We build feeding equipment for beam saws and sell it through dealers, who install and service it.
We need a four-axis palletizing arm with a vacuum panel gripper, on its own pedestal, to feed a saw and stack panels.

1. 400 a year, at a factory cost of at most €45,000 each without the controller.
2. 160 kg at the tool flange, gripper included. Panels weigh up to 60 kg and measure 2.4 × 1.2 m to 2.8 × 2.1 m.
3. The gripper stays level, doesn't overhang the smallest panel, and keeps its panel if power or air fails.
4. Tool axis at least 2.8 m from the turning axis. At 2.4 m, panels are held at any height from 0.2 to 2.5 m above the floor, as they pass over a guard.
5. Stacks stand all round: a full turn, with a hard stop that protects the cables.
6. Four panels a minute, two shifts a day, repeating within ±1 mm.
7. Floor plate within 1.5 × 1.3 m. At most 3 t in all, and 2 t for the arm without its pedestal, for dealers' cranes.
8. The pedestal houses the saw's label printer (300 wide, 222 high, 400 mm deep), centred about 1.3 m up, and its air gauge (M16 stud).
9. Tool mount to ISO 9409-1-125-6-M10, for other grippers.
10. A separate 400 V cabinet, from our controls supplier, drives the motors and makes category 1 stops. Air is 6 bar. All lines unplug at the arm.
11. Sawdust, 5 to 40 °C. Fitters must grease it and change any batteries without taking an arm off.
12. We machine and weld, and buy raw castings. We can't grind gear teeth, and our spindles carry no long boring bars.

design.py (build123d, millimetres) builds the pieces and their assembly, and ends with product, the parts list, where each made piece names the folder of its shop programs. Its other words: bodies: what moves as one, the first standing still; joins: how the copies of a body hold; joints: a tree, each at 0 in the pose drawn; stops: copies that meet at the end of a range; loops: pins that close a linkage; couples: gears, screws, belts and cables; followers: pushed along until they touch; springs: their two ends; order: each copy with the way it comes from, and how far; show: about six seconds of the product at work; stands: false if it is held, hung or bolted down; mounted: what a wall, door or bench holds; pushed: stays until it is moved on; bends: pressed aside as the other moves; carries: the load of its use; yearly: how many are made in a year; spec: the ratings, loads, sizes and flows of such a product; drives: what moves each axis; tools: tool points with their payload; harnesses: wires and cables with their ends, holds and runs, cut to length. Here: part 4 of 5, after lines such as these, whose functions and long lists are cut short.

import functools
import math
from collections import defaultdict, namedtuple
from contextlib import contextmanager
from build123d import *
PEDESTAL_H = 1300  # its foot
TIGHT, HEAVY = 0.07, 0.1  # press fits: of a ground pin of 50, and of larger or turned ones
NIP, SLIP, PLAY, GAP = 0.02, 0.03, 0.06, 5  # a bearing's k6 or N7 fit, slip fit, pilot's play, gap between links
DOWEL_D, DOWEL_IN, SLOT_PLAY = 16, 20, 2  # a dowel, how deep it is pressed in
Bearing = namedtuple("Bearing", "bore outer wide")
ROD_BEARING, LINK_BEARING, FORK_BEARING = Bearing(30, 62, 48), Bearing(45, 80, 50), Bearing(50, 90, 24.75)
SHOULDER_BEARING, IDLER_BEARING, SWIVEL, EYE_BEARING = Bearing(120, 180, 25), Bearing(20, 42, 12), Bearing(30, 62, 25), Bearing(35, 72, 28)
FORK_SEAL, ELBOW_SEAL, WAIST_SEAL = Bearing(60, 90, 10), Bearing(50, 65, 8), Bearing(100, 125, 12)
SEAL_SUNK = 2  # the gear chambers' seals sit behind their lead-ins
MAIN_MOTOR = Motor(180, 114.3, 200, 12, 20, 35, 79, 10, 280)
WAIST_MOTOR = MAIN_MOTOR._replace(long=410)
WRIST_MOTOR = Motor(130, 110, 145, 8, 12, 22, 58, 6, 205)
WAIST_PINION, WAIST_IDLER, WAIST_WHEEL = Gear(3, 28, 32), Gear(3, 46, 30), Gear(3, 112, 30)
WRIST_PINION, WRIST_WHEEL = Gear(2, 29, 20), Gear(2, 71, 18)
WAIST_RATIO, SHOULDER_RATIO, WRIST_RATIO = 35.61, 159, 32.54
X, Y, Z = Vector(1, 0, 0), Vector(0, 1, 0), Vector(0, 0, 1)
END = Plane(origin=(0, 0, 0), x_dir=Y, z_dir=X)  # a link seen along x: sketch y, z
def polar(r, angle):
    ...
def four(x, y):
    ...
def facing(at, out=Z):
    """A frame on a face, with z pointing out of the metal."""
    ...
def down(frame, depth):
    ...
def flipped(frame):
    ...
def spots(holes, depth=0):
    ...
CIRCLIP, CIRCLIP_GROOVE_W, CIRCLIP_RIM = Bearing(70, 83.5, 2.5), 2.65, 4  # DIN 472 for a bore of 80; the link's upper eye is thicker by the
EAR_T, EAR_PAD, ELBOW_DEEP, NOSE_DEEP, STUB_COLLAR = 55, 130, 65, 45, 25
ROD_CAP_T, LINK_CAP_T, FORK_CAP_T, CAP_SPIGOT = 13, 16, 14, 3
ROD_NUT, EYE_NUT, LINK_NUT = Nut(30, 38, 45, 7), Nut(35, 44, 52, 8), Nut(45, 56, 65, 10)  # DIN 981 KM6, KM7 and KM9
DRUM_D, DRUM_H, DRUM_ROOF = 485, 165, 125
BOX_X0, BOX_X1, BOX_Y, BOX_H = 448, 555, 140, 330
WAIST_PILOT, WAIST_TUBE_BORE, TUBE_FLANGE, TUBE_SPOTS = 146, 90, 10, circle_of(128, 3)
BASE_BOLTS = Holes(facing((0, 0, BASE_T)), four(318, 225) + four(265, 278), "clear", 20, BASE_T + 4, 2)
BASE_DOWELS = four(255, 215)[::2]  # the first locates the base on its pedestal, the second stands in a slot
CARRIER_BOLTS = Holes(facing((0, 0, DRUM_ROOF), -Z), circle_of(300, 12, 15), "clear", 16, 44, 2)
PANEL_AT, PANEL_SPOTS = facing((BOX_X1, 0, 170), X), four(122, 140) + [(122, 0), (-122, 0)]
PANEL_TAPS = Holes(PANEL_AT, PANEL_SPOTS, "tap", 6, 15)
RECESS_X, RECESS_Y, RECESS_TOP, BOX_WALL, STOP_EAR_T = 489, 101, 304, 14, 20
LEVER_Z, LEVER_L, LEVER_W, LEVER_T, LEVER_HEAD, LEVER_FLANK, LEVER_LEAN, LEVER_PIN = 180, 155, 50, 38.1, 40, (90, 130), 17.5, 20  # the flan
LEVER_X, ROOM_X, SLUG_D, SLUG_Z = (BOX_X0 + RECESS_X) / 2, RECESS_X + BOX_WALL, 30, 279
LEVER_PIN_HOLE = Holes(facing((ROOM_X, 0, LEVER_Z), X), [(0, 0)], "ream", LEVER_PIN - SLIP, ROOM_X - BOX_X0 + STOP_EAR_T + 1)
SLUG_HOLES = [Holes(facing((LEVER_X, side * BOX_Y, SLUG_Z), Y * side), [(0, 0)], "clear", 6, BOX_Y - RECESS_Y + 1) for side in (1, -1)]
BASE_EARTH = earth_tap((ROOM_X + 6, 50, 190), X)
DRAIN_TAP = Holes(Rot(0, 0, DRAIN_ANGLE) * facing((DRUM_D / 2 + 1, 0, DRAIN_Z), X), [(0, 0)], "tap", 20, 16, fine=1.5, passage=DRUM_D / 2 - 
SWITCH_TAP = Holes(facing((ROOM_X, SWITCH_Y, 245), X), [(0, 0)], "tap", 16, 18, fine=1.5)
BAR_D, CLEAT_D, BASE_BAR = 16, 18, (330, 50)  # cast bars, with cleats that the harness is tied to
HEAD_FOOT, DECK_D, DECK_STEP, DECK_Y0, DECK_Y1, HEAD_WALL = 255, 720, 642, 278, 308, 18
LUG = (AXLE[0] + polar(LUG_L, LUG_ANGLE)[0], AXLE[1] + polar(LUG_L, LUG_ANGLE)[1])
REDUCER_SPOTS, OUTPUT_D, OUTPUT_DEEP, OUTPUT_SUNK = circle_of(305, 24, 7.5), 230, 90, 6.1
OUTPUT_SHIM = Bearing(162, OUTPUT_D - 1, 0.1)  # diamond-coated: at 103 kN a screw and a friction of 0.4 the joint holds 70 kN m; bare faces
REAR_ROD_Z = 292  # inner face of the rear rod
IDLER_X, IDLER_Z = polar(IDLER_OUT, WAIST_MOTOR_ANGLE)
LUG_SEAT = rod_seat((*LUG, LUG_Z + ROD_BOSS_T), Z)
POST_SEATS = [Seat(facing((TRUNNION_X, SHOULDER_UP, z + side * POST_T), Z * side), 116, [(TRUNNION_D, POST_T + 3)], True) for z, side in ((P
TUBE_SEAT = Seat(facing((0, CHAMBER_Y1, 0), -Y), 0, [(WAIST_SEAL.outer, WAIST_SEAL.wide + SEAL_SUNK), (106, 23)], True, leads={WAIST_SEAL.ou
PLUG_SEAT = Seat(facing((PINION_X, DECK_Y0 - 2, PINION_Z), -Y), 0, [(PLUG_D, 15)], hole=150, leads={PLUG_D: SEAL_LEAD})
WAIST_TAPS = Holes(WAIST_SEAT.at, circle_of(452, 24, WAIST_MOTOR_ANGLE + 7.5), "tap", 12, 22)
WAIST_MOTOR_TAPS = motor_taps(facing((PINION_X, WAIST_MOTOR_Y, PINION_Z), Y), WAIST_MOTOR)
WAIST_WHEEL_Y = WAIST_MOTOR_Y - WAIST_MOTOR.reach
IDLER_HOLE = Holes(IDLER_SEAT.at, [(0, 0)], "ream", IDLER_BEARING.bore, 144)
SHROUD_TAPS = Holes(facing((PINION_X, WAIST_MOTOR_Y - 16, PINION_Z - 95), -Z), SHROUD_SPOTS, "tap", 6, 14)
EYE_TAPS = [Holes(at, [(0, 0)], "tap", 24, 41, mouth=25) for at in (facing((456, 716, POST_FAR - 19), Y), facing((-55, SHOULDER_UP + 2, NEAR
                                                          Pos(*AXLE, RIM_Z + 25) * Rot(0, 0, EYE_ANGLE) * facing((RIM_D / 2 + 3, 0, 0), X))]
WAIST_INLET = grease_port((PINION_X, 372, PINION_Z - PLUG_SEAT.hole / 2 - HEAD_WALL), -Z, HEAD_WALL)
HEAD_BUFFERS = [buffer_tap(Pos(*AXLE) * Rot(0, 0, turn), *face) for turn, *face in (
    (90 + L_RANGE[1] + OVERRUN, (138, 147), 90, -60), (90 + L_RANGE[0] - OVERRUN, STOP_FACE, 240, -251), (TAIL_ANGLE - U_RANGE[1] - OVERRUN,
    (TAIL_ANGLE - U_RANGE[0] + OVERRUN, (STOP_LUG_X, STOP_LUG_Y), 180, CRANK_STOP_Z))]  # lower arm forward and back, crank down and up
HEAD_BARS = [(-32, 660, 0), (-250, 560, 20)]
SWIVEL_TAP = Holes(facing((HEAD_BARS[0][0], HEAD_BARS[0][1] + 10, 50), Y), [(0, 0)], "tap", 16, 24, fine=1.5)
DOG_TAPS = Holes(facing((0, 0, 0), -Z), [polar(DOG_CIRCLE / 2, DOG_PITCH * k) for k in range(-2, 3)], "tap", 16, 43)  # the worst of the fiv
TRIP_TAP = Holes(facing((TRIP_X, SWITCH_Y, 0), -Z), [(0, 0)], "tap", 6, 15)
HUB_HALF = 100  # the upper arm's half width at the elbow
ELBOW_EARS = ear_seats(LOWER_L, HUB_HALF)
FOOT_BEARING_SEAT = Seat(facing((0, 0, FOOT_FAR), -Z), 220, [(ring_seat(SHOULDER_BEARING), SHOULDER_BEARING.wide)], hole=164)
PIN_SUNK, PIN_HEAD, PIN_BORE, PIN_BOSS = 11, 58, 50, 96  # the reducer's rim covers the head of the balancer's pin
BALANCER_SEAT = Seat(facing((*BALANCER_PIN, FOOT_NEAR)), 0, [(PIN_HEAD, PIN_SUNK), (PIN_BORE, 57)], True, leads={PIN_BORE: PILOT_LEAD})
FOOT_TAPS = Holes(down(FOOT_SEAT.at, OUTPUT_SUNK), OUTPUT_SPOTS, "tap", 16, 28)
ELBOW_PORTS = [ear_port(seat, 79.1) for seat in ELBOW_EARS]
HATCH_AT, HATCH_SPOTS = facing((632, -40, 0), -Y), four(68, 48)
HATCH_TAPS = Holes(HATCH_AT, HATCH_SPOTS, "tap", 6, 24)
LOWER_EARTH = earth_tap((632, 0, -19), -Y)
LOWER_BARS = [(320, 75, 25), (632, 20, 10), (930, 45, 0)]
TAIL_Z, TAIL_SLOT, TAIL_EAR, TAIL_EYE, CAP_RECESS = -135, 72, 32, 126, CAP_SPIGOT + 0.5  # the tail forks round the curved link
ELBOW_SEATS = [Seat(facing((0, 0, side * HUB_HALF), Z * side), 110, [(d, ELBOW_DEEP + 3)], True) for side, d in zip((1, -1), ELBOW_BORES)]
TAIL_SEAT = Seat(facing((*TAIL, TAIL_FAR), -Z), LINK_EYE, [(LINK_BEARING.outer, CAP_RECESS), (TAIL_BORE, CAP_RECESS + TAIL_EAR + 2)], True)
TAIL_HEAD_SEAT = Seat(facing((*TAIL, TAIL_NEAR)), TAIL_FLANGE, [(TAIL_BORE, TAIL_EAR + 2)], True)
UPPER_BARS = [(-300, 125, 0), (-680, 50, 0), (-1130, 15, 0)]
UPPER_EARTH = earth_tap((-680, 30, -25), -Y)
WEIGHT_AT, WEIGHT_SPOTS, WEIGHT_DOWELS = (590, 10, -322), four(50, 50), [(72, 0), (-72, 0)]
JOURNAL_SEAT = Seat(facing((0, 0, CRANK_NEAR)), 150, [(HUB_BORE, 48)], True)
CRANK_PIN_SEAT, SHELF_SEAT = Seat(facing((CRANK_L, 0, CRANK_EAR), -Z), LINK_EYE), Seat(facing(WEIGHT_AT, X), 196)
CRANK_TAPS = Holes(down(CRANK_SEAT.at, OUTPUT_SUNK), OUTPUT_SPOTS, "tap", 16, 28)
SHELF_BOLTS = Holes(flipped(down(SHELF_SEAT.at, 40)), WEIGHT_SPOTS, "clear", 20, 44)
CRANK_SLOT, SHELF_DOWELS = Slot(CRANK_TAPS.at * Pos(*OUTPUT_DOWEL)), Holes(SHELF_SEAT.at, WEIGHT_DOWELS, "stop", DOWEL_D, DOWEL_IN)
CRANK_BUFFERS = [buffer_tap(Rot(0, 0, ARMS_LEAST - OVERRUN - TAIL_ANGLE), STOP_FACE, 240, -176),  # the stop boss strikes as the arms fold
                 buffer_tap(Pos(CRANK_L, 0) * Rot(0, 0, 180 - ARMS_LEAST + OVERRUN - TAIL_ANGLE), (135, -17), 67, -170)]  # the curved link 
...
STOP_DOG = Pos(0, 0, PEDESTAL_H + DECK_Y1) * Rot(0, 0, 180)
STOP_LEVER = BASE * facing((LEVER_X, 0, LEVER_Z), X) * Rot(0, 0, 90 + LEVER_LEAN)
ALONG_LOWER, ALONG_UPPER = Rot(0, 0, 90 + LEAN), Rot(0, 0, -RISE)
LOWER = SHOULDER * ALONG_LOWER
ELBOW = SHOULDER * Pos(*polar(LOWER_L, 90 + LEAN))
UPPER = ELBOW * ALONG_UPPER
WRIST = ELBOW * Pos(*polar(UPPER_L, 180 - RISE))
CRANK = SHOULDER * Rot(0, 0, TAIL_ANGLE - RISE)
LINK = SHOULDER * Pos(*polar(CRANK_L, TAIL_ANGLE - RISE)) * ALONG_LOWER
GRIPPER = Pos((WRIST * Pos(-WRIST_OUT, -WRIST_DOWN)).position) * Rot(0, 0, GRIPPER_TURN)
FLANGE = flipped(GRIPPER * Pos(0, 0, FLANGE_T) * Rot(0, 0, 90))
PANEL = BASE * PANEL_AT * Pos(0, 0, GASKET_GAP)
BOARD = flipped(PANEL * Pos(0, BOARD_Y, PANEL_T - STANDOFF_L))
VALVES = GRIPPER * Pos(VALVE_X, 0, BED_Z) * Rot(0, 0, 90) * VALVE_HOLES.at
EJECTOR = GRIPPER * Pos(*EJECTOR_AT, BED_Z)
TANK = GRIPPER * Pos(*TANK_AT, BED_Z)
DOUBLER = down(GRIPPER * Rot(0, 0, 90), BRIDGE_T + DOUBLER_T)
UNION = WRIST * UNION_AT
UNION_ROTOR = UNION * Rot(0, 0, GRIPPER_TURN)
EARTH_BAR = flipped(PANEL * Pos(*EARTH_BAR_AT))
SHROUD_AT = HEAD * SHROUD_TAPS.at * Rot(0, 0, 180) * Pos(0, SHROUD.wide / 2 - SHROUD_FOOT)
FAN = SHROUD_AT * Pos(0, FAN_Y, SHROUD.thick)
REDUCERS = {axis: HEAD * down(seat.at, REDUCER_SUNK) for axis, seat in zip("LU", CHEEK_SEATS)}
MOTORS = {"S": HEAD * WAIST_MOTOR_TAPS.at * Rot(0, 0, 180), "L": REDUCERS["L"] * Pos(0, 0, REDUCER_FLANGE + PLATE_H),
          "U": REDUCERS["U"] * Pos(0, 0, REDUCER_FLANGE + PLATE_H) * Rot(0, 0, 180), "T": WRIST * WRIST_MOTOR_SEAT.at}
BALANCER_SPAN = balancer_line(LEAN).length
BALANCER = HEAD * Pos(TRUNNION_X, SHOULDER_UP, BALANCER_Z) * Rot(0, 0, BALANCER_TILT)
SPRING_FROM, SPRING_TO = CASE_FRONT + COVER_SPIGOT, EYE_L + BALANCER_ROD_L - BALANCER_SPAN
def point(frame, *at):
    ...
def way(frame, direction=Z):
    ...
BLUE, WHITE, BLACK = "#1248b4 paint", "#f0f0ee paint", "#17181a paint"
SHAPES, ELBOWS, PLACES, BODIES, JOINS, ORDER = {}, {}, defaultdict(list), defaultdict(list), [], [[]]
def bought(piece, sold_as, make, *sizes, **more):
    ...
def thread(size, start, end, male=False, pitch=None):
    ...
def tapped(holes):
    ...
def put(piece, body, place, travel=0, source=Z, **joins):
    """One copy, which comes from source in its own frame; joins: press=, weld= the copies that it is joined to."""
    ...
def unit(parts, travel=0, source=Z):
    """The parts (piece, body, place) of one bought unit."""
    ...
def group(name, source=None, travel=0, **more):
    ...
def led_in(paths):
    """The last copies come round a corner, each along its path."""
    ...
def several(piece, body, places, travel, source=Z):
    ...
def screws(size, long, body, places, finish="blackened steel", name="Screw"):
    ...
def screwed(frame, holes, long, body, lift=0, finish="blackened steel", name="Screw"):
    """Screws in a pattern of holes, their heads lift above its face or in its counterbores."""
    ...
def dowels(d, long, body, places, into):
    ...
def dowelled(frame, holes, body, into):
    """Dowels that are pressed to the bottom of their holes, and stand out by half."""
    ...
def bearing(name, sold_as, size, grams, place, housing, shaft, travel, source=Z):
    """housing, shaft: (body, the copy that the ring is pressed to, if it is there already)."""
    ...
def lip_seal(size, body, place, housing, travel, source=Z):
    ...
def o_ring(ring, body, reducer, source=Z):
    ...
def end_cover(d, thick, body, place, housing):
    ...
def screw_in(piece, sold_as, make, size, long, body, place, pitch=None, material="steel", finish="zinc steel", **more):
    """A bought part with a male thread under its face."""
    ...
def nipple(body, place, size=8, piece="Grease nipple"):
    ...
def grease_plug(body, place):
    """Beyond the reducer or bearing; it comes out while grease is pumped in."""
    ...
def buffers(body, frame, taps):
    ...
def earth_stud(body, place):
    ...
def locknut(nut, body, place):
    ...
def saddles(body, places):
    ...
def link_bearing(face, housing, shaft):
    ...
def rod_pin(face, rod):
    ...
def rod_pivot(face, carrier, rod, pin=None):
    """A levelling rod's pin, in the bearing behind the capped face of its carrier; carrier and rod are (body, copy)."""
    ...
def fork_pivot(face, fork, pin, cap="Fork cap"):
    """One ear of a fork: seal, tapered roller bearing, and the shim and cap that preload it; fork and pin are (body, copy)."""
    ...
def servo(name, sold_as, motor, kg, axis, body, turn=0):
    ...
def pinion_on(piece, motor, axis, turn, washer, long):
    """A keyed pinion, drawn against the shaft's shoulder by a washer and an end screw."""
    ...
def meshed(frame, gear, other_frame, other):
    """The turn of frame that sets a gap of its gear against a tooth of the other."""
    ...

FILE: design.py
def build_pedestal():
    across = lambda x: STAND * Location(Plane.YZ.offset(x))
    along = lambda y: STAND * Location(Plane.XZ.offset(-y))
    sole = put("Sole plate", "base", STAND)  # MAG fillet welds throughout
    bulkhead = put("Bulkhead", "base", across(BAY_X), 100, Y, weld=sole)
    duct = put("Duct wall", "base", across(STAND_X1 - STAND_WALL), 100, Y, weld=sole)
    seat = put("Seat plate", "base", down(BASE, SEAT_T), 300, weld=[bulkhead, duct])
    front = put("Front wall", "base", along(STAND_Y1), 100, -Z, weld=[sole, bulkhead, duct, seat])
    back = put("Back wall", "base", along(INNER_Y0), 100, weld=[sole, bulkhead, duct, seat])
    shelf = put("Printer shelf", "base", STAND * Pos(0, 0, PRINTER_Z - STAND_WALL), 400, -X, weld=[bulkhead, front])
    put("End wall", "base", across(STAND_X0), 100, -Z, weld=[sole, front, back, shelf])
    put("Front apron", "base", along(STAND_Y1 + STAND_WALL), 100, -Z, weld=front)
    for at in PILLARS:
        put("Cowl pillar", "base", BASE * Pos(*at), 200, weld=seat)
    # Printer and gauge belong to the saw; their cord and hose are left out
    put(bought("Label printer", "label printer of the saw", make_printer, finish="#2a2c30 plastic", grams=14000, prop=True), "base", STAND * Pos(PRINTER_X, STAND_Y1 + 8, PRINTER_Z), 420, Y, rests=shelf)
    gauge = bought("Air gauge", "panel pressure gauge 63 of the saw, stud M16x1.5", make_gauge, finish="#77797c paint", grams=120, threads=[thread(16, [0, 0, 0], [0, 0, -25], True, 1.5)])
    put(gauge, "base", flipped(along(STAND_Y1 + STAND_WALL) * Pos(*GAUGE_AT)), 40)
    put(bought("Thin nut", "ISO4035 M16x1.5", make_thin_nut), "base", along(INNER_Y1) * Pos(*GAUGE_AT), 25)
    dowels(DOWEL_D, 50, "base", [BASE * Pos(x, y, -SEAT_T + 1) for x, y in BASE_DOWELS], seat)


def build_waist():
    sold_as = "hollow cycloidal reducer of the RV-320C class, 35.61:1, with main bearings and seals"
    level = Pos(0, 0, PEDESTAL_H + DRUM_H)
    wheel, idler = Pos(0, 0, PEDESTAL_H + WAIST_WHEEL_Y), HEAD * facing((IDLER_X, WAIST_WHEEL_Y, IDLER_Z), Y)
    idler *= Rot(0, 0, meshed(idler, WAIST_IDLER, wheel, WAIST_WHEEL))
    with group("waist", [0, 0, 1], 300):
        head = put("Turning head", "head", HEAD)
        with group("idler", path=[[-IDLER_X, IDLER_Z, 0], [0, 0, -160]]):
            gear = put("Waist idler", "S idler", idler)
            put("Idler spacer", "head", idler * Pos(0, 0, IDLER_BEARING.wide), 30)
            for z, source in ((0, -Z), (IDLER_WEB, Z)):
                bearing("Idler bearing", "BEARING 6004", IDLER_BEARING, 68, idler * Pos(0, 0, z), ("S idler", gear), ("head", None), 20, source)
        put("Idler axle", "head", flipped(HEAD * IDLER_HOLE.at), 150, -Z, press=head)
        buffers("head", HEAD, HEAD_BUFFERS)
        put(bought("Air swivel", "in-line swivel push-in fitting 8 on ball bearings, M16x1.5", make_air_swivel, material="brass", finish="nickel", threads=[thread(16, [0, 0, 0], [0, 0, -18], True, 1.5)]), "head", HEAD * SWIVEL_TAP.at, 50)
        put("Stop dog", "head", STOP_DOG, 150, X)
        screwed(STOP_DOG, DOG_TAPS, 65, "head", DECK_Y1 - DECK_Y0, BLUE)
        screw_in("Overrun dog", f"shoulder screw ISO 7379 8x{DOG_L} M6", make_overrun_dog, 6, DOG_THREAD, "head", STOP_DOG * TRIP_TAP.at)
        lip_seal(WAIST_SEAL, "head", HEAD * down(TUBE_SEAT.at, SEAL_SUNK + WAIST_SEAL.wide), head, 170)
        with group("waist reducer", [0, 0, -1], 150):
            unit([(bought("Waist reducer case", sold_as, make_waist_case, finish=BLUE, grams=34000), "head", level),
                  (bought("Waist reducer carrier", sold_as, make_waist_carrier, finish="steel", grams=46000, threads=tapped(WAIST_CARRIER_TAPS)), "base", level * STAND),
                  (bought("Waist reducer hub", sold_as, make_waist_hub, finish="steel", grams=8000, threads=tapped(WAIST_HUB_TAPS)), "S wheel", level)])
            dowelled(level * STAND, WAIST_DOWEL, "base", "Waist reducer carrier-1")
            o_ring(WAIST_RING, "head", level)
            o_ring(TUBE_RING, "base", level, -Z)
            put("Waist wheel", "S wheel", wheel, 30)
            screwed(wheel, WAIST_WHEEL_HOLES, 45, "S wheel")
        screwed(HEAD, WAIST_TAPS, 45, "head", WAIST_FLANGE, BLUE)
        with group("base", [0, 0, -1], 300):
            base = put("Base", "base", BASE)
            for hole in SLUG_HOLES:
                put("Stop slug", "base", flipped(BASE * down(hole.at, BOX_Y - RECESS_Y)), 60, -X)
                screwed(BASE, hole, 50, "base", finish=BLUE)
            with group("stop lever", [0, 0, 1], 200):
                put("Stop lever", "stop lever", down(STOP_LEVER, LEVER_T / 2))
                shim = bought("Lever shim", "shim ring DIN 988 20x28x1.3", tube, LEVER_PIN + 0.1, 28, 0, 1.3, material="steel", finish="steel")  # chosen to suit the cast recess, and stuck on with grease
                several(shim, "stop lever", [down(side, -LEVER_T / 2) for side in (STOP_LEVER, flipped(STOP_LEVER))], 10)
            pin = bought("Lever pin", f"hardened dowel pin ISO 8734 {LEVER_PIN}x{LEVER_PIN_HOLE.depth - 1}", make_dowel, LEVER_PIN + NIP, LEVER_PIN_HOLE.depth - 1, material="bearing steel 100Cr6", finish="steel")
            put(pin, "base", flipped(BASE * LEVER_PIN_HOLE.at), 140, -Z, press=base)
            put("Waist tube", "base", level * STAND, 30)
            screws(5, 16, "base", [level * STAND * Pos(x, y, -TUBE_STEP) for x, y in TUBE_SPOTS], name="Unpainted screw")
            earth_stud("base", BASE * BASE_EARTH.at)
            screw_in("Drain plug", "screw plug DIN 906 M20x1.5", make_drain_plug, 20, 10, "base", BASE * down(DRAIN_TAP.at, 1), 1.5)
            sold_as, wall = "limit switch 24 V 1 A with a leaf-spring wand, M16x1.5, two break contacts", BASE * SWITCH_TAP.at  # at either end of S the dog has bent the wand 4, within its 10 of free travel; it trips 1 degree beyond
            unit([(bought("Overrun switch", sold_as, make_overrun_switch, finish="nickel", grams=80, threads=[thread(16, [0, 0, 0], [0, 0, -16], True, 1.5)]), "base", wall),
                  (bought("Switch wand", sold_as, make_switch_wand, material="spring steel", finish="steel", grams=2, flexible=True), "base", wall)], 100)
        screwed(BASE, CARRIER_BOLTS, 60, "base")
    screwed(BASE, BASE_BOLTS, 60, "base")  # shims under the feet take up what the welded seat is out of flat
    led_in([[0, 0, 70], way(BASE, Vector(at) * 0.1), [0, 0, 130], way(BASE, Vector(at) * 3)] for at in BASE_BOLTS.spots)
    turn = meshed(MOTORS["S"], WAIST_PINION, idler, WAIST_IDLER)
    with group("waist motor", [0, 0, 1], 120):
        servo("Waist motor", "AC servo motor 400 V 5.5 kW 35 Nm, peak 88 Nm, to 4000 rpm, 24 V brake of 35 Nm, absolute encoder", WAIST_MOTOR, 36, "S", "head", turn)
        pinion_on("Waist pinion", WAIST_MOTOR, "S", turn, Bearing(14, 44, 4), 30)
    screwed(HEAD, WAIST_MOTOR_TAPS, 40, "head", WAIST_MOTOR.flange)
    end_cover(*PLUG_SEAT.steps[0], "head", HEAD * down(PLUG_SEAT.at, PLUG_SEAT.steps[0][1]), head)
    nipple("head", HEAD * WAIST_INLET.at)


def build_balancer():
    axis = lambda x, out=-X: BALANCER * facing((x, 0, 0), out)
    case = put("Balancer case", "balancer", BALANCER)
    for seat in CASE_SWIVELS:
        bearing("Trunnion bearing", "sealed spherical roller bearing BS2-2206-2RS 30x62x25", SWIVEL, 340, BALANCER * down(seat.at, SWIVEL.wide), ("balancer", case), ("head", None), 30)
    with group("balancer rod", way(BALANCER, -X), 600):
        put("Balancer rod", "balancer rod", axis(SPRING_TO))
        put("Spring seat", "balancer rod", axis(SPRING_TO + PISTON_T), 30, -Z)
        screws(20, 60, "balancer rod", [axis(SPRING_TO + PISTON_T, X)])
    put("Outer spring", "balancer", axis(SPRING_TO), 620)
    put("Inner spring", "balancer", axis(SPRING_TO - INNER_SPRING.step), 620)
    with group("balancer cover", way(BALANCER, -X), 180):  # closed in a press; to pin or free the rod, a jack on the lid's three taps pushes on the seat
        cover = put("Balancer cover", "balancer", axis(CASE_FRONT))
        bush = bought("Balancer bush", "graphite-plugged bronze bush 1-3/4 x 2-1/4 x 1-1/2", tube, BUSH.bore, BUSH.outer + TIGHT, 0, BUSH.wide, material="phosphor bronze", finish="bronze")
        guide = put("Guide tube", "balancer", axis(CASE_FRONT), 80, -Z, press=cover)
        for z, source in ((BUSH_FROM, Z), (GUIDE_END, -Z)):
            put(bush, "balancer", axis(CASE_FRONT - z), 55, source, press=guide)
        put(bought("Rod wiper", "rod wiper 1-3/4 x 2-1/4 x 5/16 NBR", make_lip_seal, WIPER, material="rubber NBR", finish="black rubber"), "balancer", axis(CASE_FRONT - BUSH_FROM - BUSH.wide), 20, press=guide)
    screwed(axis(CASE_FRONT), COVER_HOLES, 40, "balancer")
    eye = BALANCER * Pos(-BALANCER_SPAN, 0)
    stud = bought("Eye stud", "stud DIN 976 M24x2x65, class 12.9", make_dowel, 24, 65, material="steel", finish="blackened steel", threads=[thread(24, [0, 0, 0], [0, 0, 65], True, 2)])
    put(stud, "balancer rod", eye * down(EYE_THREAD.at, 28), 45, -Z)
    with group("balancer eye", way(BALANCER, -X), 40):  # screwed hard against the rod's end
        housing = "balancer rod", put("Balancer eye", "balancer rod", eye)
        bearing("Eye bearing", "sealed spherical roller bearing BS2-2207-2RS 35x72x28", EYE_BEARING, 520, down(eye, EYE_BEARING.wide / 2), housing, ("lower arm", "Balancer pin-1"), 40, -Z)
    put("Balancer lid", "balancer", axis(CASE_REAR, X), 20)
    screwed(BALANCER, CASE_HOLES[1], 20, "balancer", CASE_LID_T, BLUE)
    screw_in("Breather", "flat breather plug M12x1 with sintered filter", make_breather, 12, 7, "balancer", axis(CASE_REAR, X) * BREATHER_TAP.at, 1, finish=BLUE)


def build_shoulder():
    with group("lower arm", [0, 0, 1], 600):
        arm = put("Lower arm", "lower arm", LOWER)
        earth_stud("lower arm", LOWER * LOWER_EARTH.at)
        bearing("Shoulder bearing", "sealed crossed roller bearing 120x180x25, C0 100 kN", SHOULDER_BEARING, 2600, LOWER * down(FOOT_BEARING_SEAT.at, SHOULDER_BEARING.wide), ("lower arm", arm), ("crank", None), 40)
        put("Inlet cover", "lower arm", LOWER * FOOT_TAPS.at, 30, press=arm)
        nipple("lower arm", LOWER * FOOT_TAPS.at * INLET_PORT.at)
        pin = flipped(LOWER * down(BALANCER_SEAT.at, PIN_SUNK))
        put("Balancer pin", "lower arm", pin, 110, -Z, press=arm)
        with group("balancer", path=[way(BALANCER, Z * -44), way(BALANCER, X * 200)]):  # the eye goes on and comes off inside the slot; the pin stays in the arm
            build_balancer()
        locknut(EYE_NUT, "lower arm", pin * Pos(0, 0, EYE_SHOULDER + EYE_BEARING.wide))
        led_in([[way(pin, Z * 20), way(LOWER, Y * -150)]])
        with group("crank", [0, 1, 0], 200):
            crank = put("Crank", "crank", CRANK)
            put("Crank journal", "crank", CRANK * JOURNAL_SEAT.at, 80, press=crank)
            nipple("crank", CRANK * CRANK_INLET.at, CRANK_INLET.size, "Grease nipple M10")
            buffers("crank", CRANK, CRANK_BUFFERS)
            with group("link", way(SHOULDER, Vector(*polar(1, 60))), 250):
                link = "link", put("Curved link", "link", LINK)
                rings = link_bearing(LINK * LINK_SEATS[0].at, link, ("crank", None))
                link_bearing(LINK * down(LINK_SEATS[1].at, CIRCLIP_RIM), link, ("upper arm", "Tail pin-1"))
                put(bought("Circlip", "internal circlip DIN 472 80x2.5", make_circlip, material="spring steel", finish="blackened steel", flexible=True), "link", LINK * CIRCLIP_AT, 20, snap=link[1])
            ear = CRANK * CRANK_PIN_SEAT.at
            put("Crank pin", "crank", ear, 140, press=rings[1])
            screwed(ear, CRANK_PIN_HOLES, 20, "crank", finish=BLUE)
            sleeve = flipped(down(ear, CRANK_SHOULDER + LINK_BEARING.wide))
            put("Crank sleeve", "crank", sleeve, 60)
            screws(12, 25, "crank", [sleeve * Pos(0, 0, SLEEVE_L)])
    sold_as = f"cycloidal reducer of the RV-500N class, {SHOULDER_RATIO}:1, with main bearings, seal and input gear"
    for axis, body, link in (("L", "lower arm", LOWER * FOOT_TAPS.at), ("U", "crank", CRANK * CRANK_TAPS.at)):
        seat, face, output = REDUCERS[axis], down(MOTORS[axis], PLATE_H), link * Pos(0, 0, OUTPUT_DEEP + OUTPUT_SHIM.wide)
        put(bought("Friction shim", "diamond-coated steel friction shim 162x229x0.1 with 18 holes, friction 0.4 or more", make_friction_shim, material="steel", finish="nickel"), body, link, 170)  # held by a dab of gasket until the reducer is in
        with group(axis + " reducer", way(seat), 150):
            _, carrier = unit([(bought("Shoulder reducer case", sold_as, make_shoulder_case, finish=BLUE, grams=21000), "head", seat),
                               (bought("Shoulder reducer carrier", sold_as, make_shoulder_carrier, finish="steel", grams=35000), body, output)])
            dowelled(output, CARRIER_DOWEL, body, carrier)
            o_ring(SHOULDER_RING, "head", seat)
        screwed(output, OUTPUT_BOLTS, 130, body)
        put("Motor plate", "head", face, 60)
        screwed(face, MOTOR_PLATE_HOLES[0], 70, "head", finish=BLUE)
        grease_plug("head", face * spots(MOTOR_PLATE_HOLES[2])[0])
        with group(axis + " motor", way(seat), 170):
            servo("Shoulder motor", "AC servo motor 400 V 5.5 kW 35 Nm, peak 88 Nm, to 4000 rpm, short frame, 24 V brake of 35 Nm, absolute encoder", MAIN_MOTOR, 31, axis, "head")
            put(bought("Shoulder input gear", sold_as, make_input_gear, finish="steel", grams=1500), axis + " rotor", down(MOTORS[axis], MAIN_MOTOR.reach + 1), 80, -Z)
            screws(12, 80, axis + " rotor", [flipped(down(MOTORS[axis], MAIN_MOTOR.reach + 57))])
        screwed(face, MOTOR_PLATE_HOLES[1], 40, "head", MAIN_MOTOR.flange)
    for k, seat in enumerate(POST_SEATS):
        put("Trunnion pin", "head", HEAD * seat.at, press=f"Trunnion bearing inner-{k + 1}")
        led_in([[way(HEAD * seat.at, Z * 50), [4.5, 0, 0], way(HEAD * seat.at, Z * 18.5), [250, 0, 0]]])
        screwed(HEAD * seat.at, TRUNNION_HOLES, 16, "head", finish=BLUE)

def build_elbow():
    lower, triangle_face, tail_face, tail_pin = ("lower arm", "Lower arm-1"), ELBOW * TRIANGLE_SEATS[0].at, UPPER * TAIL_SEAT.at, flipped(UPPER * TAIL_HEAD_SEAT.at)
    upper = "upper arm", put("Upper arm", "upper arm", UPPER, 300, Y)
    earth_stud("upper arm", UPPER * UPPER_EARTH.at)
    pin = "upper arm", put("Elbow pin", "upper arm", UPPER * ELBOW_SEATS[0].at, 320, press=upper[1])
    cap = fork_pivot(LOWER * ELBOW_EARS[0].at, lower, pin, "Seal cap")
    lip_seal(ELBOW_SEAL, "lower arm", LOWER * ELBOW_EARS[0].at * Pos(0, 0, FORK_CAP_T - ELBOW_SEAL.wide), cap, 120)
    fork_pivot(LOWER * ELBOW_EARS[1].at, lower, pin)
    for port in ELBOW_PORTS:
        nipple("lower arm", LOWER * port.at)
    put("Link spacer", "upper arm", UPPER * Pos(0, 0, HUB_HALF + ELBOW_SHOULDER), 85)
    link_bearing(triangle_face, ("triangle", put("Elbow triangle", "triangle", ELBOW, 100)), pin)
    locknut(LINK_NUT, "upper arm", down(triangle_face, CAP_SPIGOT))
    put("Link cap", "triangle", triangle_face, 20)
    screwed(triangle_face, LINK_CAP_HOLES, 20, "triangle", finish=BLUE)
    for z, source in ((0, -Z), (TAIL_PIN_REACH - TAIL_BUSH_L, Z)):
        put("Tail bush", "upper arm", tail_pin * Pos(0, 0, z), 60, source, press=upper[1])
    put("Tail pin", "upper arm", tail_pin, 170, -Z)
    screwed(tail_pin, TAIL_PIN_HOLES, 25, "upper arm", finish=BLUE)
    locknut(LINK_NUT, "upper arm", down(tail_face, CAP_RECESS))
    put("Link cap", "upper arm", tail_face, 20)
    screwed(tail_face, LINK_CAP_HOLES, 20, "upper arm", finish=BLUE)
    dowelled(CRANK, SHELF_DOWELS, "crank", "Crank-1")
    put("Counterweight", "crank", CRANK, 100, X)
    screwed(CRANK, SHELF_BOLTS, 70, "crank")
    led_in([way(CRANK, X * -95), way(CRANK, Z * -400)] for _ in WEIGHT_SPOTS)


def build_wrist():
    sold_as, seat = "hollow cycloidal reducer of the RV-50C class, 32.54:1, with main bearings and seals", WRIST * WRIST_SEAT.at
    wheel = seat * WRIST_HUB_TAPS.at
    turn = meshed(MOTORS["T"], WRIST_PINION, wheel, WRIST_WHEEL)
    with group("wrist", [-1, 0, 0], 200):
        wrist = "wrist", put("Wrist housing", "wrist", WRIST)
        lip_seal(ELBOW_SEAL, "wrist", down(seat, WRIST_CHAMBER + SEAL_SUNK + ELBOW_SEAL.wide), wrist[1], 80)
        with group("wrist reducer", [0, 0, -1], 80):
            unit([(bought("Wrist reducer case", sold_as, make_wrist_case, finish=BLUE, grams=6500), "wrist", seat),
                  (bought("Wrist reducer carrier", sold_as, make_wrist_carrier, finish="steel", grams=8000, threads=tapped(WRIST_CARRIER_TAPS)), "tool", down(FLANGE, WRIST_DEEP)),
                  (bought("Wrist reducer hub", sold_as, make_wrist_hub, finish="steel", grams=1200, threads=tapped(WRIST_HUB_TAPS)), "T wheel", seat)])
            o_ring(WRIST_RING, "wrist", seat, -Z)
            o_ring(FLANGE_RING, "tool", seat)
            put("Wrist wheel", "T wheel", wheel, 30)
            screwed(wheel, WRIST_WHEEL_HOLES, 30, "T wheel")
        screwed(WRIST, WRIST_TAPS, 90, "wrist", WRIST_FLANGE, BLUE)
        with group("flange", [0, 0, -1], 180):
            flange = put("Tool flange", "tool", FLANGE)
            put("Wrist tube", "tool", flipped(FLANGE * Pos(0, 0, TUBE_SUNK)), 30, press=flange)
        screwed(FLANGE, FLANGE_HOLES[0], 40, "tool")
        grease_plug("tool", FLANGE * FLANGE_DRAIN.at)
        for port in (WRIST_INLET, *WRIST_PORTS):
            nipple("wrist", WRIST * port.at)
        sold_as = "rotary union for air, push-in 8, with a slip ring of 6 ways 24 V 2 A for fieldbus; hose and lead fitted to its rotor, which has a set collar"
        unit([(bought("Rotary union", sold_as, make_union_stator, finish=BLACK, grams=330), "wrist", UNION), (bought("Rotary union rotor", sold_as, make_union_rotor, finish="steel", grams=220, threads=sum(map(tapped, COLLAR_TAPS), [])), "tool", UNION_ROTOR)], 40)
        several(bought("Set screw", f"ISO4026 M5x{SET_SCREW_L}", make_set_screw, 5, SET_SCREW_L), "tool", [UNION_ROTOR * down(tap.at, (UNION_COLLAR - NECK_D + SLIP) / 2 - SET_SCREW_L) for tap in COLLAR_TAPS], 12)
        screwed(WRIST, UNION_TAP, 45, "wrist", UNION_FOOT, BLUE)
        with group("wrist motor", [0, 0, 1], 100):
            servo("Wrist motor", "AC servo motor 400 V 1.3 kW 8.3 Nm, peak 23 Nm, to 4500 rpm, 24 V brake of 9 Nm, absolute encoder", WRIST_MOTOR, 9, "T", "wrist", turn)
            pinion_on("Wrist pinion", WRIST_MOTOR, "T", turn, Bearing(9, 28, 3), 20)
        screwed(WRIST, WRIST_MOTOR_TAPS, 25, "wrist", WRIST_MOTOR.flange)
        put(bought("Cable post", f"hexagon spacer stud M6x{POST_H}", make_cable_post, material="steel", finish="zinc steel", threads=[thread(6, [0, 0, 0], [0, 0, -10], True), *tapped(POST_TAP)]), "wrist", WRIST * WRIST_POST_TAP.at, 20)
        saddles("wrist", [WRIST * WRIST_POST_TAP.at * POST_TAP.at])
    for ear in WRIST_EARS:
        fork_pivot(WRIST * ear.at, wrist, ("upper arm", put("Wrist pin", "upper arm", WRIST * down(ear.at, EAR_T + GAP), 135, press="Upper arm-1")))
    triangle = "triangle", "Elbow triangle-1"
    lug = HEAD * Pos(*LUG, REAR_ROD_Z)
    with group("rear rod", turn={"at": point(lug), "axis": way(lug), "angle": -15}, path=[way(lug, Z * -66), [0, 0, 200]]):  # hooked into its lug, then swung up to the triangle
        rear = "rear rod", put("Rear rod", "rear rod", lug * ALONG_LOWER)
        pin = rod_pin(HEAD * LUG_SEAT.at, rear)
    rod_pivot(HEAD * LUG_SEAT.at, ("head", "Turning head-1"), rear, pin)
    rod_pivot(ELBOW * TRIANGLE_SEATS[2].at, triangle, rear)
    top = "top rod", put("Top rod", "top rod", WRIST * Pos(*HORN, TOP_ROD_Z) * ALONG_UPPER, 200, Y)
    rod_pivot(ELBOW * TRIANGLE_SEATS[1].at, triangle, top)
    rod_pivot(WRIST * HORN_SEAT.at, wrist, top)


def tube_place(top, foot, sx, sy, square):
    """A mitred tube in one quarter of the gripper; both its cuts are square to one direction."""
    top, foot = (Vector(sx * p.X, sy * p.Y, p.Z) for p in (top, foot))
    along = (foot - top).normalized()
    return GRIPPER * Location(Plane(origin=top, x_dir=along * along.dot(square) - square, z_dir=along))


def from_below(piece, place, *welds):
    return put(piece, "tool", place, 400, Vector(way(place.inverse(), -Z)), weld=welds)


def cup_top(x, y):
    """The top of a cup's stem, with x the way its tube leaves."""
    toward = -X if (x, abs(y)) in RAIL_CUPS else Vector(-1000 - x, math.copysign(330, y) - y) if x < 0 else Vector(1060 - x, math.copysign(465, y) - y)
    return GRIPPER * Location(Plane(origin=(x, y, BED_Z + CUP_TOP), x_dir=toward, z_dir=Z))


def build_gripper():
    bed_at, crosswise = GRIPPER * Pos(0, 0, BED_Z - BED_T), GRIPPER * Rot(0, 0, 90)
    lengthwise = lambda y, z: GRIPPER * Pos(0, y, z) * Location(END)
    with group("gripper", [0, 0, -1], 60):
        bridge = put("Gripper bridge", "tool", crosswise)  # TIG fillet welds throughout
        doubler = put("Gripper doubler", "tool", DOUBLER, 100, -Z, weld=bridge)
        beams = [put("Gripper beam", "tool", lengthwise(side * (BEAM_Y - BEAM_W / 2), STRUT_TOP.Z), 100, -Y, weld=[bridge, doubler]) for side in (1, -1)]
        rails = [put("Gripper rail", "tool", lengthwise(side * (RAIL_Y + RAIL_W / 2), STRUT_FOOT.Z), 100, -Y, weld=bridge) for side in (1, -1)]
        crossing = {sx: from_below("Cross beam", GRIPPER * facing((sx * STRUT_TOP.X, 0, STRUT_TOP.Z), Y), bridge, doubler, *beams) for sx in (1, -1)}
        struts = [from_below("Gripper strut", tube_place(STRUT_TOP, STRUT_FOOT, sx, sy, Y * sy), beam, rail) for sx in (1, -1) for beam, rail, sy in zip(beams, rails, (1, -1))]
        slope = STRUT_FOOT - STRUT_TOP
        put("Gripper rung", "tool", GRIPPER * Location(Plane(origin=(-RUNG_AT.X, -RUNG.long / 2, RUNG_AT.Z), x_dir=(-slope.X, 0, slope.Z), z_dir=Y)), 100, X, weld=struts[2:])
        braces = [from_below("Gripper brace", tube_place(BRACE_TOP, BRACE_FOOT, sx, sy, -Z), crossing[sx]) for sx, sy in four(1, 1)]
        bed = put("Suction bed", "tool", bed_at, 50, -Z, weld=rails + braces)
        put("Valve stand", "tool", GRIPPER * Pos(VALVE_X, 0, BED_Z) * Rot(0, 0, 90), 700, Y, weld=bed)
        stem = [thread(12, [0, 0, 0], [0, 0, BED_T + 6], True), thread(6, [0, 0, BED_T + CUP_TOP], [0, 0, BED_T + CUP_TOP - 8])]
        several(bought("Suction cup", f"flat suction cup {CUP_D} NBR on a sprung M12 stem, with flow limiter", make_cup, finish="black rubber", grams=60, threads=stem), "tool", [bed_at * Pos(*at) for at in CUPS], 50, -Z)
        for x, y in CUPS:
            piece, port = ("Long cup elbow", HIGH_PORT) if (x, abs(y)) in RAIL_CUPS else ("Cup elbow", CUP_PORT)
            ELBOWS[x, y] = screw_in(piece, f"swivel push-in elbow 8, M6, {port - CUP_TOP} high", functools.partial(make_elbow, port), 6, 5.5, "tool", cup_top(x, y), material="brass", finish="nickel", grams=12)
        several(bought("Grommet", "rubber grommet 18x22, for a wall of 5", make_grommet, material="rubber", finish="black rubber"), "tool",
                [GRIPPER * facing((x - HOSE_LOOP, side * (RAIL_Y + RAIL_W), BED_Z + GROMMET_UP), Y * side) for side in (1, -1) for x, _ in RAIL_CUPS], 12)
        saddles("tool", [*[GRIPPER * Pos(x, y, BED_Z) * Rot(0, 0, heading) for x, y, heading in SADDLES], DOUBLER * DOUBLER_TAP.at * Rot(0, 0, 90)])
        put(bought("Air reservoir", "aluminium air reservoir 2 l, 10 bar, with non-return valve at its inlet", make_reservoir, finish=WHITE, grams=800), "tool", TANK, 500, X)
        screwed(bed_at, BED_HOLES[4], 14, "tool", 4)
        led_in([[0, 0, 25], way(GRIPPER, Y * 100), [0, 0, 100], way(GRIPPER, X * BED_X)] for _ in TANK_SPOTS)
        put(bought("Valve terminal", "vacuum valve terminal 24 V 12 W, 28 ports (open to the vacuum without power), with vacuum switches and fieldbus node", make_valve_terminal, finish="#d9dbdd plastic", grams=4200), "tool", VALVES, 300, Y)
        screws(6, 25, "tool", [VALVES * Pos(x, y, 8) for x, y in VALVE_SPOTS], "zinc steel")
        several(bought("Stop nut", "ISO7040 M6", make_stop_nut), "tool", [flipped(VALVES * Pos(x, y, -VALVE_STAND.thick)) for x, y in VALVE_SPOTS], 15)
        put(bought("Vacuum ejector", "multi-stage vacuum ejector 6 bar, -60 kPa, with 24 V supply valve (open without power), blow-off valve, non-return valve, filter and silencer", make_ejector, finish="#b9c4cf plastic", grams=2400), "tool", EJECTOR, 300, Y)
        screwed(bed_at, BED_HOLES[1], 14, "tool", 5)
        several(bought("Panel sensor", "optical panel sensor 24 V PNP, 20 to 150 mm", make_panel_sensor, finish="black plastic", grams=120), "tool", [GRIPPER * Pos(x, y, BED_Z) for x, y in SWITCHES], 100)
        screwed(bed_at, BED_HOLES[2], 16, "tool", 6, name="Unpainted screw")
    under = [FLANGE * at for at in spots(FLANGE_HOLES[1], -BRIDGE_T - DOUBLER_T)]
    several(bought("Thick washer", "washer DIN 7349 M10", tube, 10.5, 25, 0, 4, material="steel", finish="zinc steel"), "tool", under, 10)
    screws(10, 40, "tool", [at * Pos(0, 0, 4) for at in under])
    led_in([[0, 0, -200], way(GRIPPER, X * BED_X)] for _ in 2 * under)


def build_covers():
    with group("shroud", way(SHROUD_AT), 200):
        shroud = put("Fan shroud", "head", SHROUD_AT)
        for at in spots(FAN_HOLES, SHROUD.thick):
            put(bought("Clinch nut", "CLINCH M4", make_clinch_nut), "head", flipped(SHROUD_AT * at), 10, press=shroud)
    screwed(HEAD, SHROUD_TAPS, 14, "head", SHROUD.thick)
    put(bought("Cooling fan", "axial fan 140x38 24 V 9 W with guard", make_fan, finish="#55575a plastic", grams=450), "head", FAN, 30)
    screws(4, 45, "head", [SHROUD_AT * at for at in spots(FAN_HOLES, -FAN_T)], "zinc steel")
    screw_in("Eyebolt", "eyebolt DIN 580 M24", make_eyebolt, 24, 36, "head", HEAD * EYE_TAPS[0].at)
    put("Cowl top", "base", STAND * Pos(0, 0, STAND_H), 700, -X)
    screws(8, 16, "base", [STAND * Pos(x, y, STAND_H + LID_T) for x, y in PILLARS], "zinc steel")
    outside = PANEL * Pos(0, 0, PANEL_T)
    put("Panel gasket", "base", BASE * PANEL_AT, 30)
    several(bought("Gasket spacer", f"spacer ring 6.4x10x{GASKET_GAP}", tube, 6.4, 10, 0, GASKET_GAP, material="steel", finish="zinc steel"), "base", [BASE * at for at in spots(PANEL_TAPS)], 15)
    with group("panel", way(PANEL), 60):
        panel = put("Connector panel", "base", PANEL)
        posts = several(bought("Standoff", f"STANDOFF M3x{STANDOFF_L}", tube, 3, 4.2, 0, STANDOFF_L), "base", [flipped(PANEL * at) for at in spots(STANDOFF_HOLES)], 20, -Z)
        JOINS.extend([post, panel, "press"] for post in posts)
        put("Battery board", "base", BOARD, 30)
        screws(3, 6, "base", [BOARD * Pos(x, y, BOARD_T) for x, y in BOARD_SPOTS])
        for (name, (insert, code)), at in zip(INSERTS.items(), SOCKETS):
            put(bought(name + " socket", f"heavy-duty bulkhead socket 16B with lever, coding pin and leading PE contact; {insert}", make_socket, code, finish="#a9adb0 paint", grams=190), "base", outside * Pos(*at), 30)
        screwed(PANEL, SOCKET_TAPS, 10, "base", 4)
        put(bought("Earth bar", "brass earth bar, 8 ways 16 mm2", make_earth_bar, material="brass", finish="brass"), "base", EARTH_BAR, 20)  # on bare metal, which earths the panel
        screws(5, 16, "base", [EARTH_BAR * Pos(*at, EARTH_BAR_T) for at in EARTH_BAR_SPOTS], BLUE)
        put(bought("Air inlet", "bulkhead push-in fitting 10 to 8, M16x1.5", make_air_inlet, material="brass", finish="nickel", threads=[thread(16, [0, 0, 0], [0, 0, -22], True, 1.5)]), "base", outside * Pos(*AIR_INLET), 30)
        put("Thin nut", "base", flipped(PANEL * Pos(*AIR_INLET)), 25)
    screwed(BASE, PANEL_TAPS, 20, "base", GASKET_GAP + PANEL_T, BLUE)
    put("Arm hatch", "lower arm", LOWER * HATCH_AT, 30)
    screwed(LOWER, HATCH_TAPS, 16, "lower arm", LID_T, BLUE)
    for (name, (insert, code)), at in zip(INSERTS.items(), SOCKETS):
        hood = bought(name + " plug", f"heavy-duty hood plug 16B with M32 EMC gland and coding bush, held by the socket's lever; {insert}", make_hood, code, finish="#a9adb0 paint", grams=260)
        put(hood, "base", outside * Pos(*at, SOCKET_H), 40, snap=f"{name} socket-1")


build_pedestal()
build_waist()
build_shoulder()
build_elbow()
build_wrist()
dowels(10, 18, "tool", [FLANGE * at for at in spots(FLANGE_HOLES[2], FLANGE_HOLES[2].depth)], "Tool flange-1")
build_gripper()
build_covers()


# ---- Wiring inside the arm. The controller stands in a cabinet of its own, and its two cables end at the base.
# Rails: 400 V 3~ from the four amplifiers (S, L and U 21 A, T 5.4 A; 2.5 times that for a second), through the power socket's 40 A modules;
#   24 V from the brake board (1 A a brake) and for the fan (0.4 A), through its 12-pole module;
#   5 V and a data pair for each absolute encoder (0.15 A), and 24 V 1 A with the fieldbus for the valve terminal, through the signal socket, where each screen has a pin;
#   3.6 V from the battery board keeps the encoders' counts. The six panel sensors and the ejector's two valves go to the valve terminal.
# The cabinet fuses each rail. The stop buttons and the fence switch act there, as a stop of category 1 (IEC 60204-1): the amplifiers brake along the path,
#   within the gripper's limits; then, after 1 s at the latest, the contactors cut them and the brakes fall in. The overrun switch cuts them at once,
#   and so does the safety unit if an axis nears an end of its range too fast to halt there.
# The power socket's leading PE contact feeds the earth bar. Base, both arms and each motor have a wire from there; head and wrist are earthed through their motors' frames.
AMPS = {"S": 21, "L": 21, "U": 21, "T": 5.4}  # 6 mm2 in PTFE bears 39 A alone, and 24 A among twelve loaded wires
POWER_PINS = {"M40": ("U", "V", "W", "PE", "BRAKE+", "BRAKE-"), "M23": ("U", "V", "PE", "BRAKE+", "BRAKE-", "W")}  # the inserts are marked U V W PE + - and 1 2 PE 4 5 6
BUS_CORES = [("BUS_SCREEN", "bare", 0), ("TOOL_24V", "red", 1), ("TOOL_0V", "black", 1), ("CAN_H", "white", 0.05), ("CAN_L", "blue", 0.05)]  # pins 1 to 5, CiA 303-1
PANEL_SLACK = 75  # lets the connector panel tilt out for a change of the cell
PLUG_L = {"M40": 90, "M23": 64, "M12": 40, "M8": 30, "ring": 11}


def end(on, by, frame, **more):
    return {"on": on, "by": by, "at": point(frame), "out": way(frame), "row": way(frame, X), **more}


def hold(frame, at, along, tie=None):
    return {**({"tie": tie} if tie else {}), "at": point(frame, *at), "along": way(frame, Vector(along).normalized())}


def tied(frame, at, along, side, bundle, copy):
    """A bundle that lies on one side of a cleat."""
    return hold(frame, Vector(at) + along * 20 + side * ((CLEAT_D + bundle) / 2), along, copy)


def saddled(k, bundle):
    x, y, heading = SADDLES[k]
    return hold(GRIPPER, (x, y, BED_Z + 10 + bundle / 2), polar(1, heading), f"Tie saddle-{k + 2}")


def harness(name, **more):
    HARNESSES.append({"name": name, "ends": {}, "holds": {}, "runs": [], "wires": [], "cables": [], **more})
    return HARNESSES[-1]


def lay(loom, a, b, *through, slack=0, **more):
    """A run at rest, in a fair curve from a to b."""
    def tip(name, sign):
        place = {**loom["holds"], **loom["ends"]}[name]
        out = Vector(place["out"]) if "out" in place else Vector(place["along"]) * sign
        if "exit" in place:
            return Vector(place["at"]) + (out + Vector(place["exit"])) * 38, Vector(place["exit"]) * sign
        return Vector(place["at"]) + out * PLUG_L.get(place.get("by", "tie").split()[0], 0), out * sign
    (start, leave), (stop, arrive) = tip(a, 1), tip(b, -1)
    curve = Edge.make_spline([start, *map(Vector, through), stop], [leave, arrive])
    count = max(2, 2 * len(through), round(curve.length / 120))
    loom["runs"].append({"via": [a, 5 * math.ceil(curve.length / 5) + slack, *[point(Pos(curve @ (k / count))) for k in range(1, count)], b], **more})


def contacts(socket, places):
    """The crimp contacts at the back of a base socket."""
    back = flipped(down(PLACES[socket][0], 12))
    return end(socket + "-1", "ferrule", back, pins={pin: point(back, *at) for pin, at in places.items()})

def wire_arm():
    loom = harness("Arm", after="Vacuum ejector-1")
    ends, wires, cables, head = loom["ends"], loom["wires"], loom["cables"], functools.partial(point, HEAD)
    modules = {f"{module}{k}": (x, y + 14.7 * m - 22) for m, module in enumerate("ABC") for k, (x, y) in enumerate(four(7, 3.5), 1)} | {f"D{k + 1}": (4 * (k % 6) - 10, 20 + 4 * (k // 6)) for k in range(12)}
    ends.update(signal=contacts("Signal socket", {str(k + 1): (6 * (k % 4) - 9, 6 * (k // 4) - 27) for k in range(40)}), power=contacts("Power socket", modules | {"PE": (0, -38)}),
                bar=end("Earth bar-1", "ferrule", EARTH_BAR * facing((-6, 0, EARTH_BAR_T / 2), -X), pins={str(k): point(EARTH_BAR, -6, y, EARTH_BAR_T / 2) for k, y in enumerate(EARTH_WAYS, 1)}),
                battery={"board": "Battery board-1", "ref": "J1"}, jackets={"by": "strip", **hold(PANEL, (*SOCKETS[0], -70), -Z)}, overrun=end("Overrun switch-1", "lead", BASE * SWITCH_TAP.at * facing((0, -10, SWITCH_L - 10), -Y)),
                fan=end("Cooling fan-1", "lead", FAN * facing((FAN_SIZE / 2, 40, 20), X)), ring=end("Rotary union-1", "lead", union_port(20)),
                swivel=end("Air swivel-1", "fitting", HEAD * SWIVEL_TAP.at * Pos(0, 0, SWIVEL_ENDS[0])), union=end("Rotary union-1", "fitting", union_port(56)))
    wires.append(["PE", "power.PE", "bar.1", "6 mm2 flex green-yellow"])
    studs = {"base earth": BASE * BASE_EARTH.at * Rot(0, 0, 60), "lower earth": LOWER * LOWER_EARTH.at, "upper earth": UPPER * UPPER_EARTH.at * Rot(0, 0, 180)}
    for k, (name, stud) in enumerate(studs.items()):
        ends[name] = end(f"Earth screw-{k + 1}", "ring M6", stud * Rot(0, -90, 0), row=way(stud))
        wires.append(["PE", f"bar.{2 + k}", f"{name}.1", f"{2.5 if k else 6} mm2 flex green-yellow PTFE 600 V"])
    x1, y1, _ = HEAD_BARS[1]
    loom["holds"].update(base=tied(BASE, (BASE_BAR[0], 0, BASE_BAR[1]), -X, Z, 28, "Base-1"), head=tied(HEAD, HEAD_BARS[0], Y, X, 28, "Turning head-1"),
                         near=hold(HEAD, (x1 + 11, y1 + 11, 110), Z, "Turning head-1"), far=hold(HEAD, (x1 + 13, y1 + 13, -160), -Z, "Turning head-1"), front=tied(HEAD, HEAD_BARS[1], Y, -X, 17, "Turning head-1"),
                         L=hold(HEAD, (-255, 670, 350), (-0.4, 0.6, 1)), U=hold(HEAD, (-268, 660, -390), (-0.25, 0.7, -1)), S=hold(HEAD, (-110, 690, -530), (0.6, 0.7, -0.4)),
                         wrist=hold(WRIST * WRIST_POST_TAP.at, (0, 0, POST_H + 18), -X, "Tie saddle-1"))
    loom["holds"].update({f"lower {k}": tied(LOWER, at, X, side, 17, "Lower arm-1") for k, (at, side) in enumerate(zip(LOWER_BARS, (-Y, Y, -Y)))})
    loom["holds"].update({f"upper {k}": tied(UPPER, at, -X, side, 17, "Upper arm-1") for k, (at, side) in enumerate(zip(UPPER_BARS, (-Y, Y, Y)))})
    lay(loom, "signal", "jackets", cover="twisted")
    lay(loom, "jackets", "base", slack=PANEL_SLACK // 2, cover="ties")
    lay(loom, "power", "base", slack=PANEL_SLACK, cover="ties")
    lay(loom, "bar", "base", point(BASE, 528, 20, 130), point(BASE, 485, 8, 95), slack=PANEL_SLACK, cover="ties")
    lay(loom, "base earth", "base", point(BASE, ROOM_X + 15, 34, 145), point(BASE, ROOM_X + 3, 32, 116), point(BASE, 460, 26, 100))
    lay(loom, "overrun", "signal", point(BASE, ROOM_X + 15, -15, 165), slack=PANEL_SLACK, cover="sleeve")
    lay(loom, "lower 0", "lower earth")
    lay(loom, "upper 0", "upper earth")
    # In the waist the wires lie loose, and are tied with S at zero. 570 of their length lie on the axis: 316 degrees a metre, and 326 on a crushed stop, where the cables bear 330 and the wires 900.
    loom["runs"] += [{"via": ["battery", 220, point(BASE, ROOM_X + 19, -50, 150), "jackets"], "cover": "sleeve"},
                     ["base", 850, point(BASE, 110, 0, 62), point(BASE, 0, 0, 170), point(BASE, 0, 0, 420), "head"],
                     {"via": ["front", 660, point(SHOULDER, -10, -10, 25), point(LOWER, 200, 55, 25), "lower 0"], "cover": "braid"},
                     {"via": ["lower 2", 650, point(LOWER, 1080, 5, 0), point(UPPER, -58, -35, 0), point(UPPER, -130, 95, 0), "upper 0"], "cover": "braid"},
                     {"via": ["upper 2", 430, point(WRIST, 0, 0, 30), "wrist"], "cover": "braid"}]
    for a, b in (("lower 0", "lower 1"), ("lower 1", "lower 2"), ("upper 0", "upper 1"), ("upper 1", "upper 2")):
        lay(loom, a, b, cover="braid")
    lay(loom, "head", "front", head(-70, 722, 5), head(-135, 610, 10), head(-200, 480, 15), cover="braid")
    lay(loom, "head", "near", head(-70, 718, 25), head(-180, 630, 50), cover="braid")
    lay(loom, "head", "far", head(-70, 718, -25), head(-185, 625, -70), cover="braid")
    lay(loom, "swivel", "front", head(-70, 724, 60), head(-120, 610, 70), head(-195, 470, 40))
    lay(loom, "near", "L", head(-205, 605, 220), cover="conduit 17")
    lay(loom, "far", "U", head(-240, 595, -290), cover="conduit 17")
    lay(loom, "far", "S", head(-205, 580, -290), cover="conduit 17")
    lay(loom, "S", "fan", slack=20)
    lay(loom, "wrist", "union")
    lay(loom, "wrist", "ring")
    phases = iter(modules)
    for k, ((axis, amps), motor, copy) in enumerate(zip(AMPS.items(), (WAIST_MOTOR, MAIN_MOTOR, MAIN_MOTOR, WRIST_MOTOR), ("Waist motor-1", "Shoulder motor-1", "Shoulder motor-2", "Wrist motor-1"))):
        power, encoder, heavy = f"{axis} power", f"{axis} encoder", 6 if amps > 8 else 1.5
        for name, poles, (size, at) in zip((power, encoder), (6, 8), motor_sockets(motor)):
            angled = {"exit": way(MOTORS[axis], -Z)} if axis in "LU" and name == power else {}
            ends[name] = end(copy, f"{size} {poles}", MOTORS[axis] * facing(at, -Y), **angled)
            lay(loom, "wrist" if axis == "T" else axis, name, slack=20, **({"cover": "shrink"} if name == power else {}))  # the plug's gland grips and seals on the shrink sleeve
        cores = {net: (f"power.{next(phases)}", heavy, colour, amps) for net, colour in zip("UVW", ("red", "white", "black"))}
        cores |= {"PE": (f"bar.{5 + k}", heavy, "green-yellow", 0), "BRAKE+": (f"power.D{2 * k + 1}", 0.5, "brown", 1), "BRAKE-": (f"power.D{2 * k + 2}", 0.5, "blue", 1)}
        for pin, net in enumerate(POWER_PINS[motor_sockets(motor)[0][0]], 1):
            source, size, colour, load = cores[net]
            wires.append([net if net == "PE" else f"{axis}_{net}", source, f"{power}.{pin}", f"{size} mm2 flex {colour} PTFE 600 V", load])
        cores = [(f"{axis}_{net}", colour, load) for net, colour, load in (("5V", "red", 0.15), ("0V", "black", 0.15), ("PS", "blue", 0.02), ("PSN", "white", 0.02), ("SCREEN", "bare", 0), ("BAT", "orange", 0.001))] + [("0BAT", "grey", 0.001)]
        sources = [f"signal.{5 * k + pin}" for pin in range(1, 6)] + [f"battery.{2 * k + pin}" for pin in (1, 2)]
        wires += [[net, source, f"jackets.{7 * k + pin}", f"0.25 mm2 {colour}", load] for pin, (source, (net, colour, load)) in enumerate(zip(sources, cores), 1)]
        cables.append({"kind": "3x2x0.25 screened robot cable", "d": 5.5, "from": "jackets", "to": encoder, "cores": [[net, str(7 * k + pin), str(pin), colour, load] for pin, (net, colour, load) in enumerate(cores, 1)]})
    wires += [[net, f"signal.{20 + pin}", f"jackets.{28 + pin}", f"0.34 mm2 {colour}", load] for pin, (net, colour, load) in enumerate(BUS_CORES, 1)]
    wires += [[f"OVERRUN_{pin}", f"signal.{25 + pin}", f"overrun.{pin}", "0.34 mm2 orange", 0.05] for pin in range(1, 5)]
    wires += [["FAN_24V", "power.D9", "fan.1", "0.5 mm2 flex red PTFE 600 V", 0.4], ["FAN_0V", "power.D10", "fan.2", "0.5 mm2 flex black PTFE 600 V", 0.4]]
    cables += [bus_cable("jackets", "ring", 28), {"kind": "PU hose", "d": 8, "from": "swivel", "to": "union"}]
    # The hose rises beside the wires; the swivel at its top keeps it from twisting.
    harness("Waist hose", after="Vacuum ejector-1", cables=[{"kind": "PU hose", "d": 8, "from": "inlet", "to": "swivel"}], holds={"base": tied(BASE, (BASE_BAR[0] - 6, 0, BASE_BAR[1]), -X, -Z, 8, "Base-1")},
            ends={"inlet": end("Air inlet-1", "fitting", flipped(PANEL * Pos(*AIR_INLET, PANEL_T - 22))), "swivel": end("Air swivel-1", "fitting", flipped(HEAD * SWIVEL_TAP.at * Pos(0, 0, SWIVEL_ENDS[1])))},
            runs=[["inlet", 245 + PANEL_SLACK, point(BASE, 450, 40, 70), point(BASE, 380, 0, 35), "base", 865, point(BASE, 110, 10, 40), head(-12, 180, 26), head(-14, 420, 28), "swivel"]])


def union_port(up):
    return UNION * Rot(0, 0, -40) * facing((UNION_D / 2, 0, up), X)


def bus_cable(start, stop, before=0):
    return {"kind": "2x2x0.34 screened robot cable", "d": 5.5, "from": start, "to": stop, "cores": [[net, str(before + pin), str(pin), colour, load] for pin, (net, colour, load) in enumerate(BUS_CORES, 1)]}
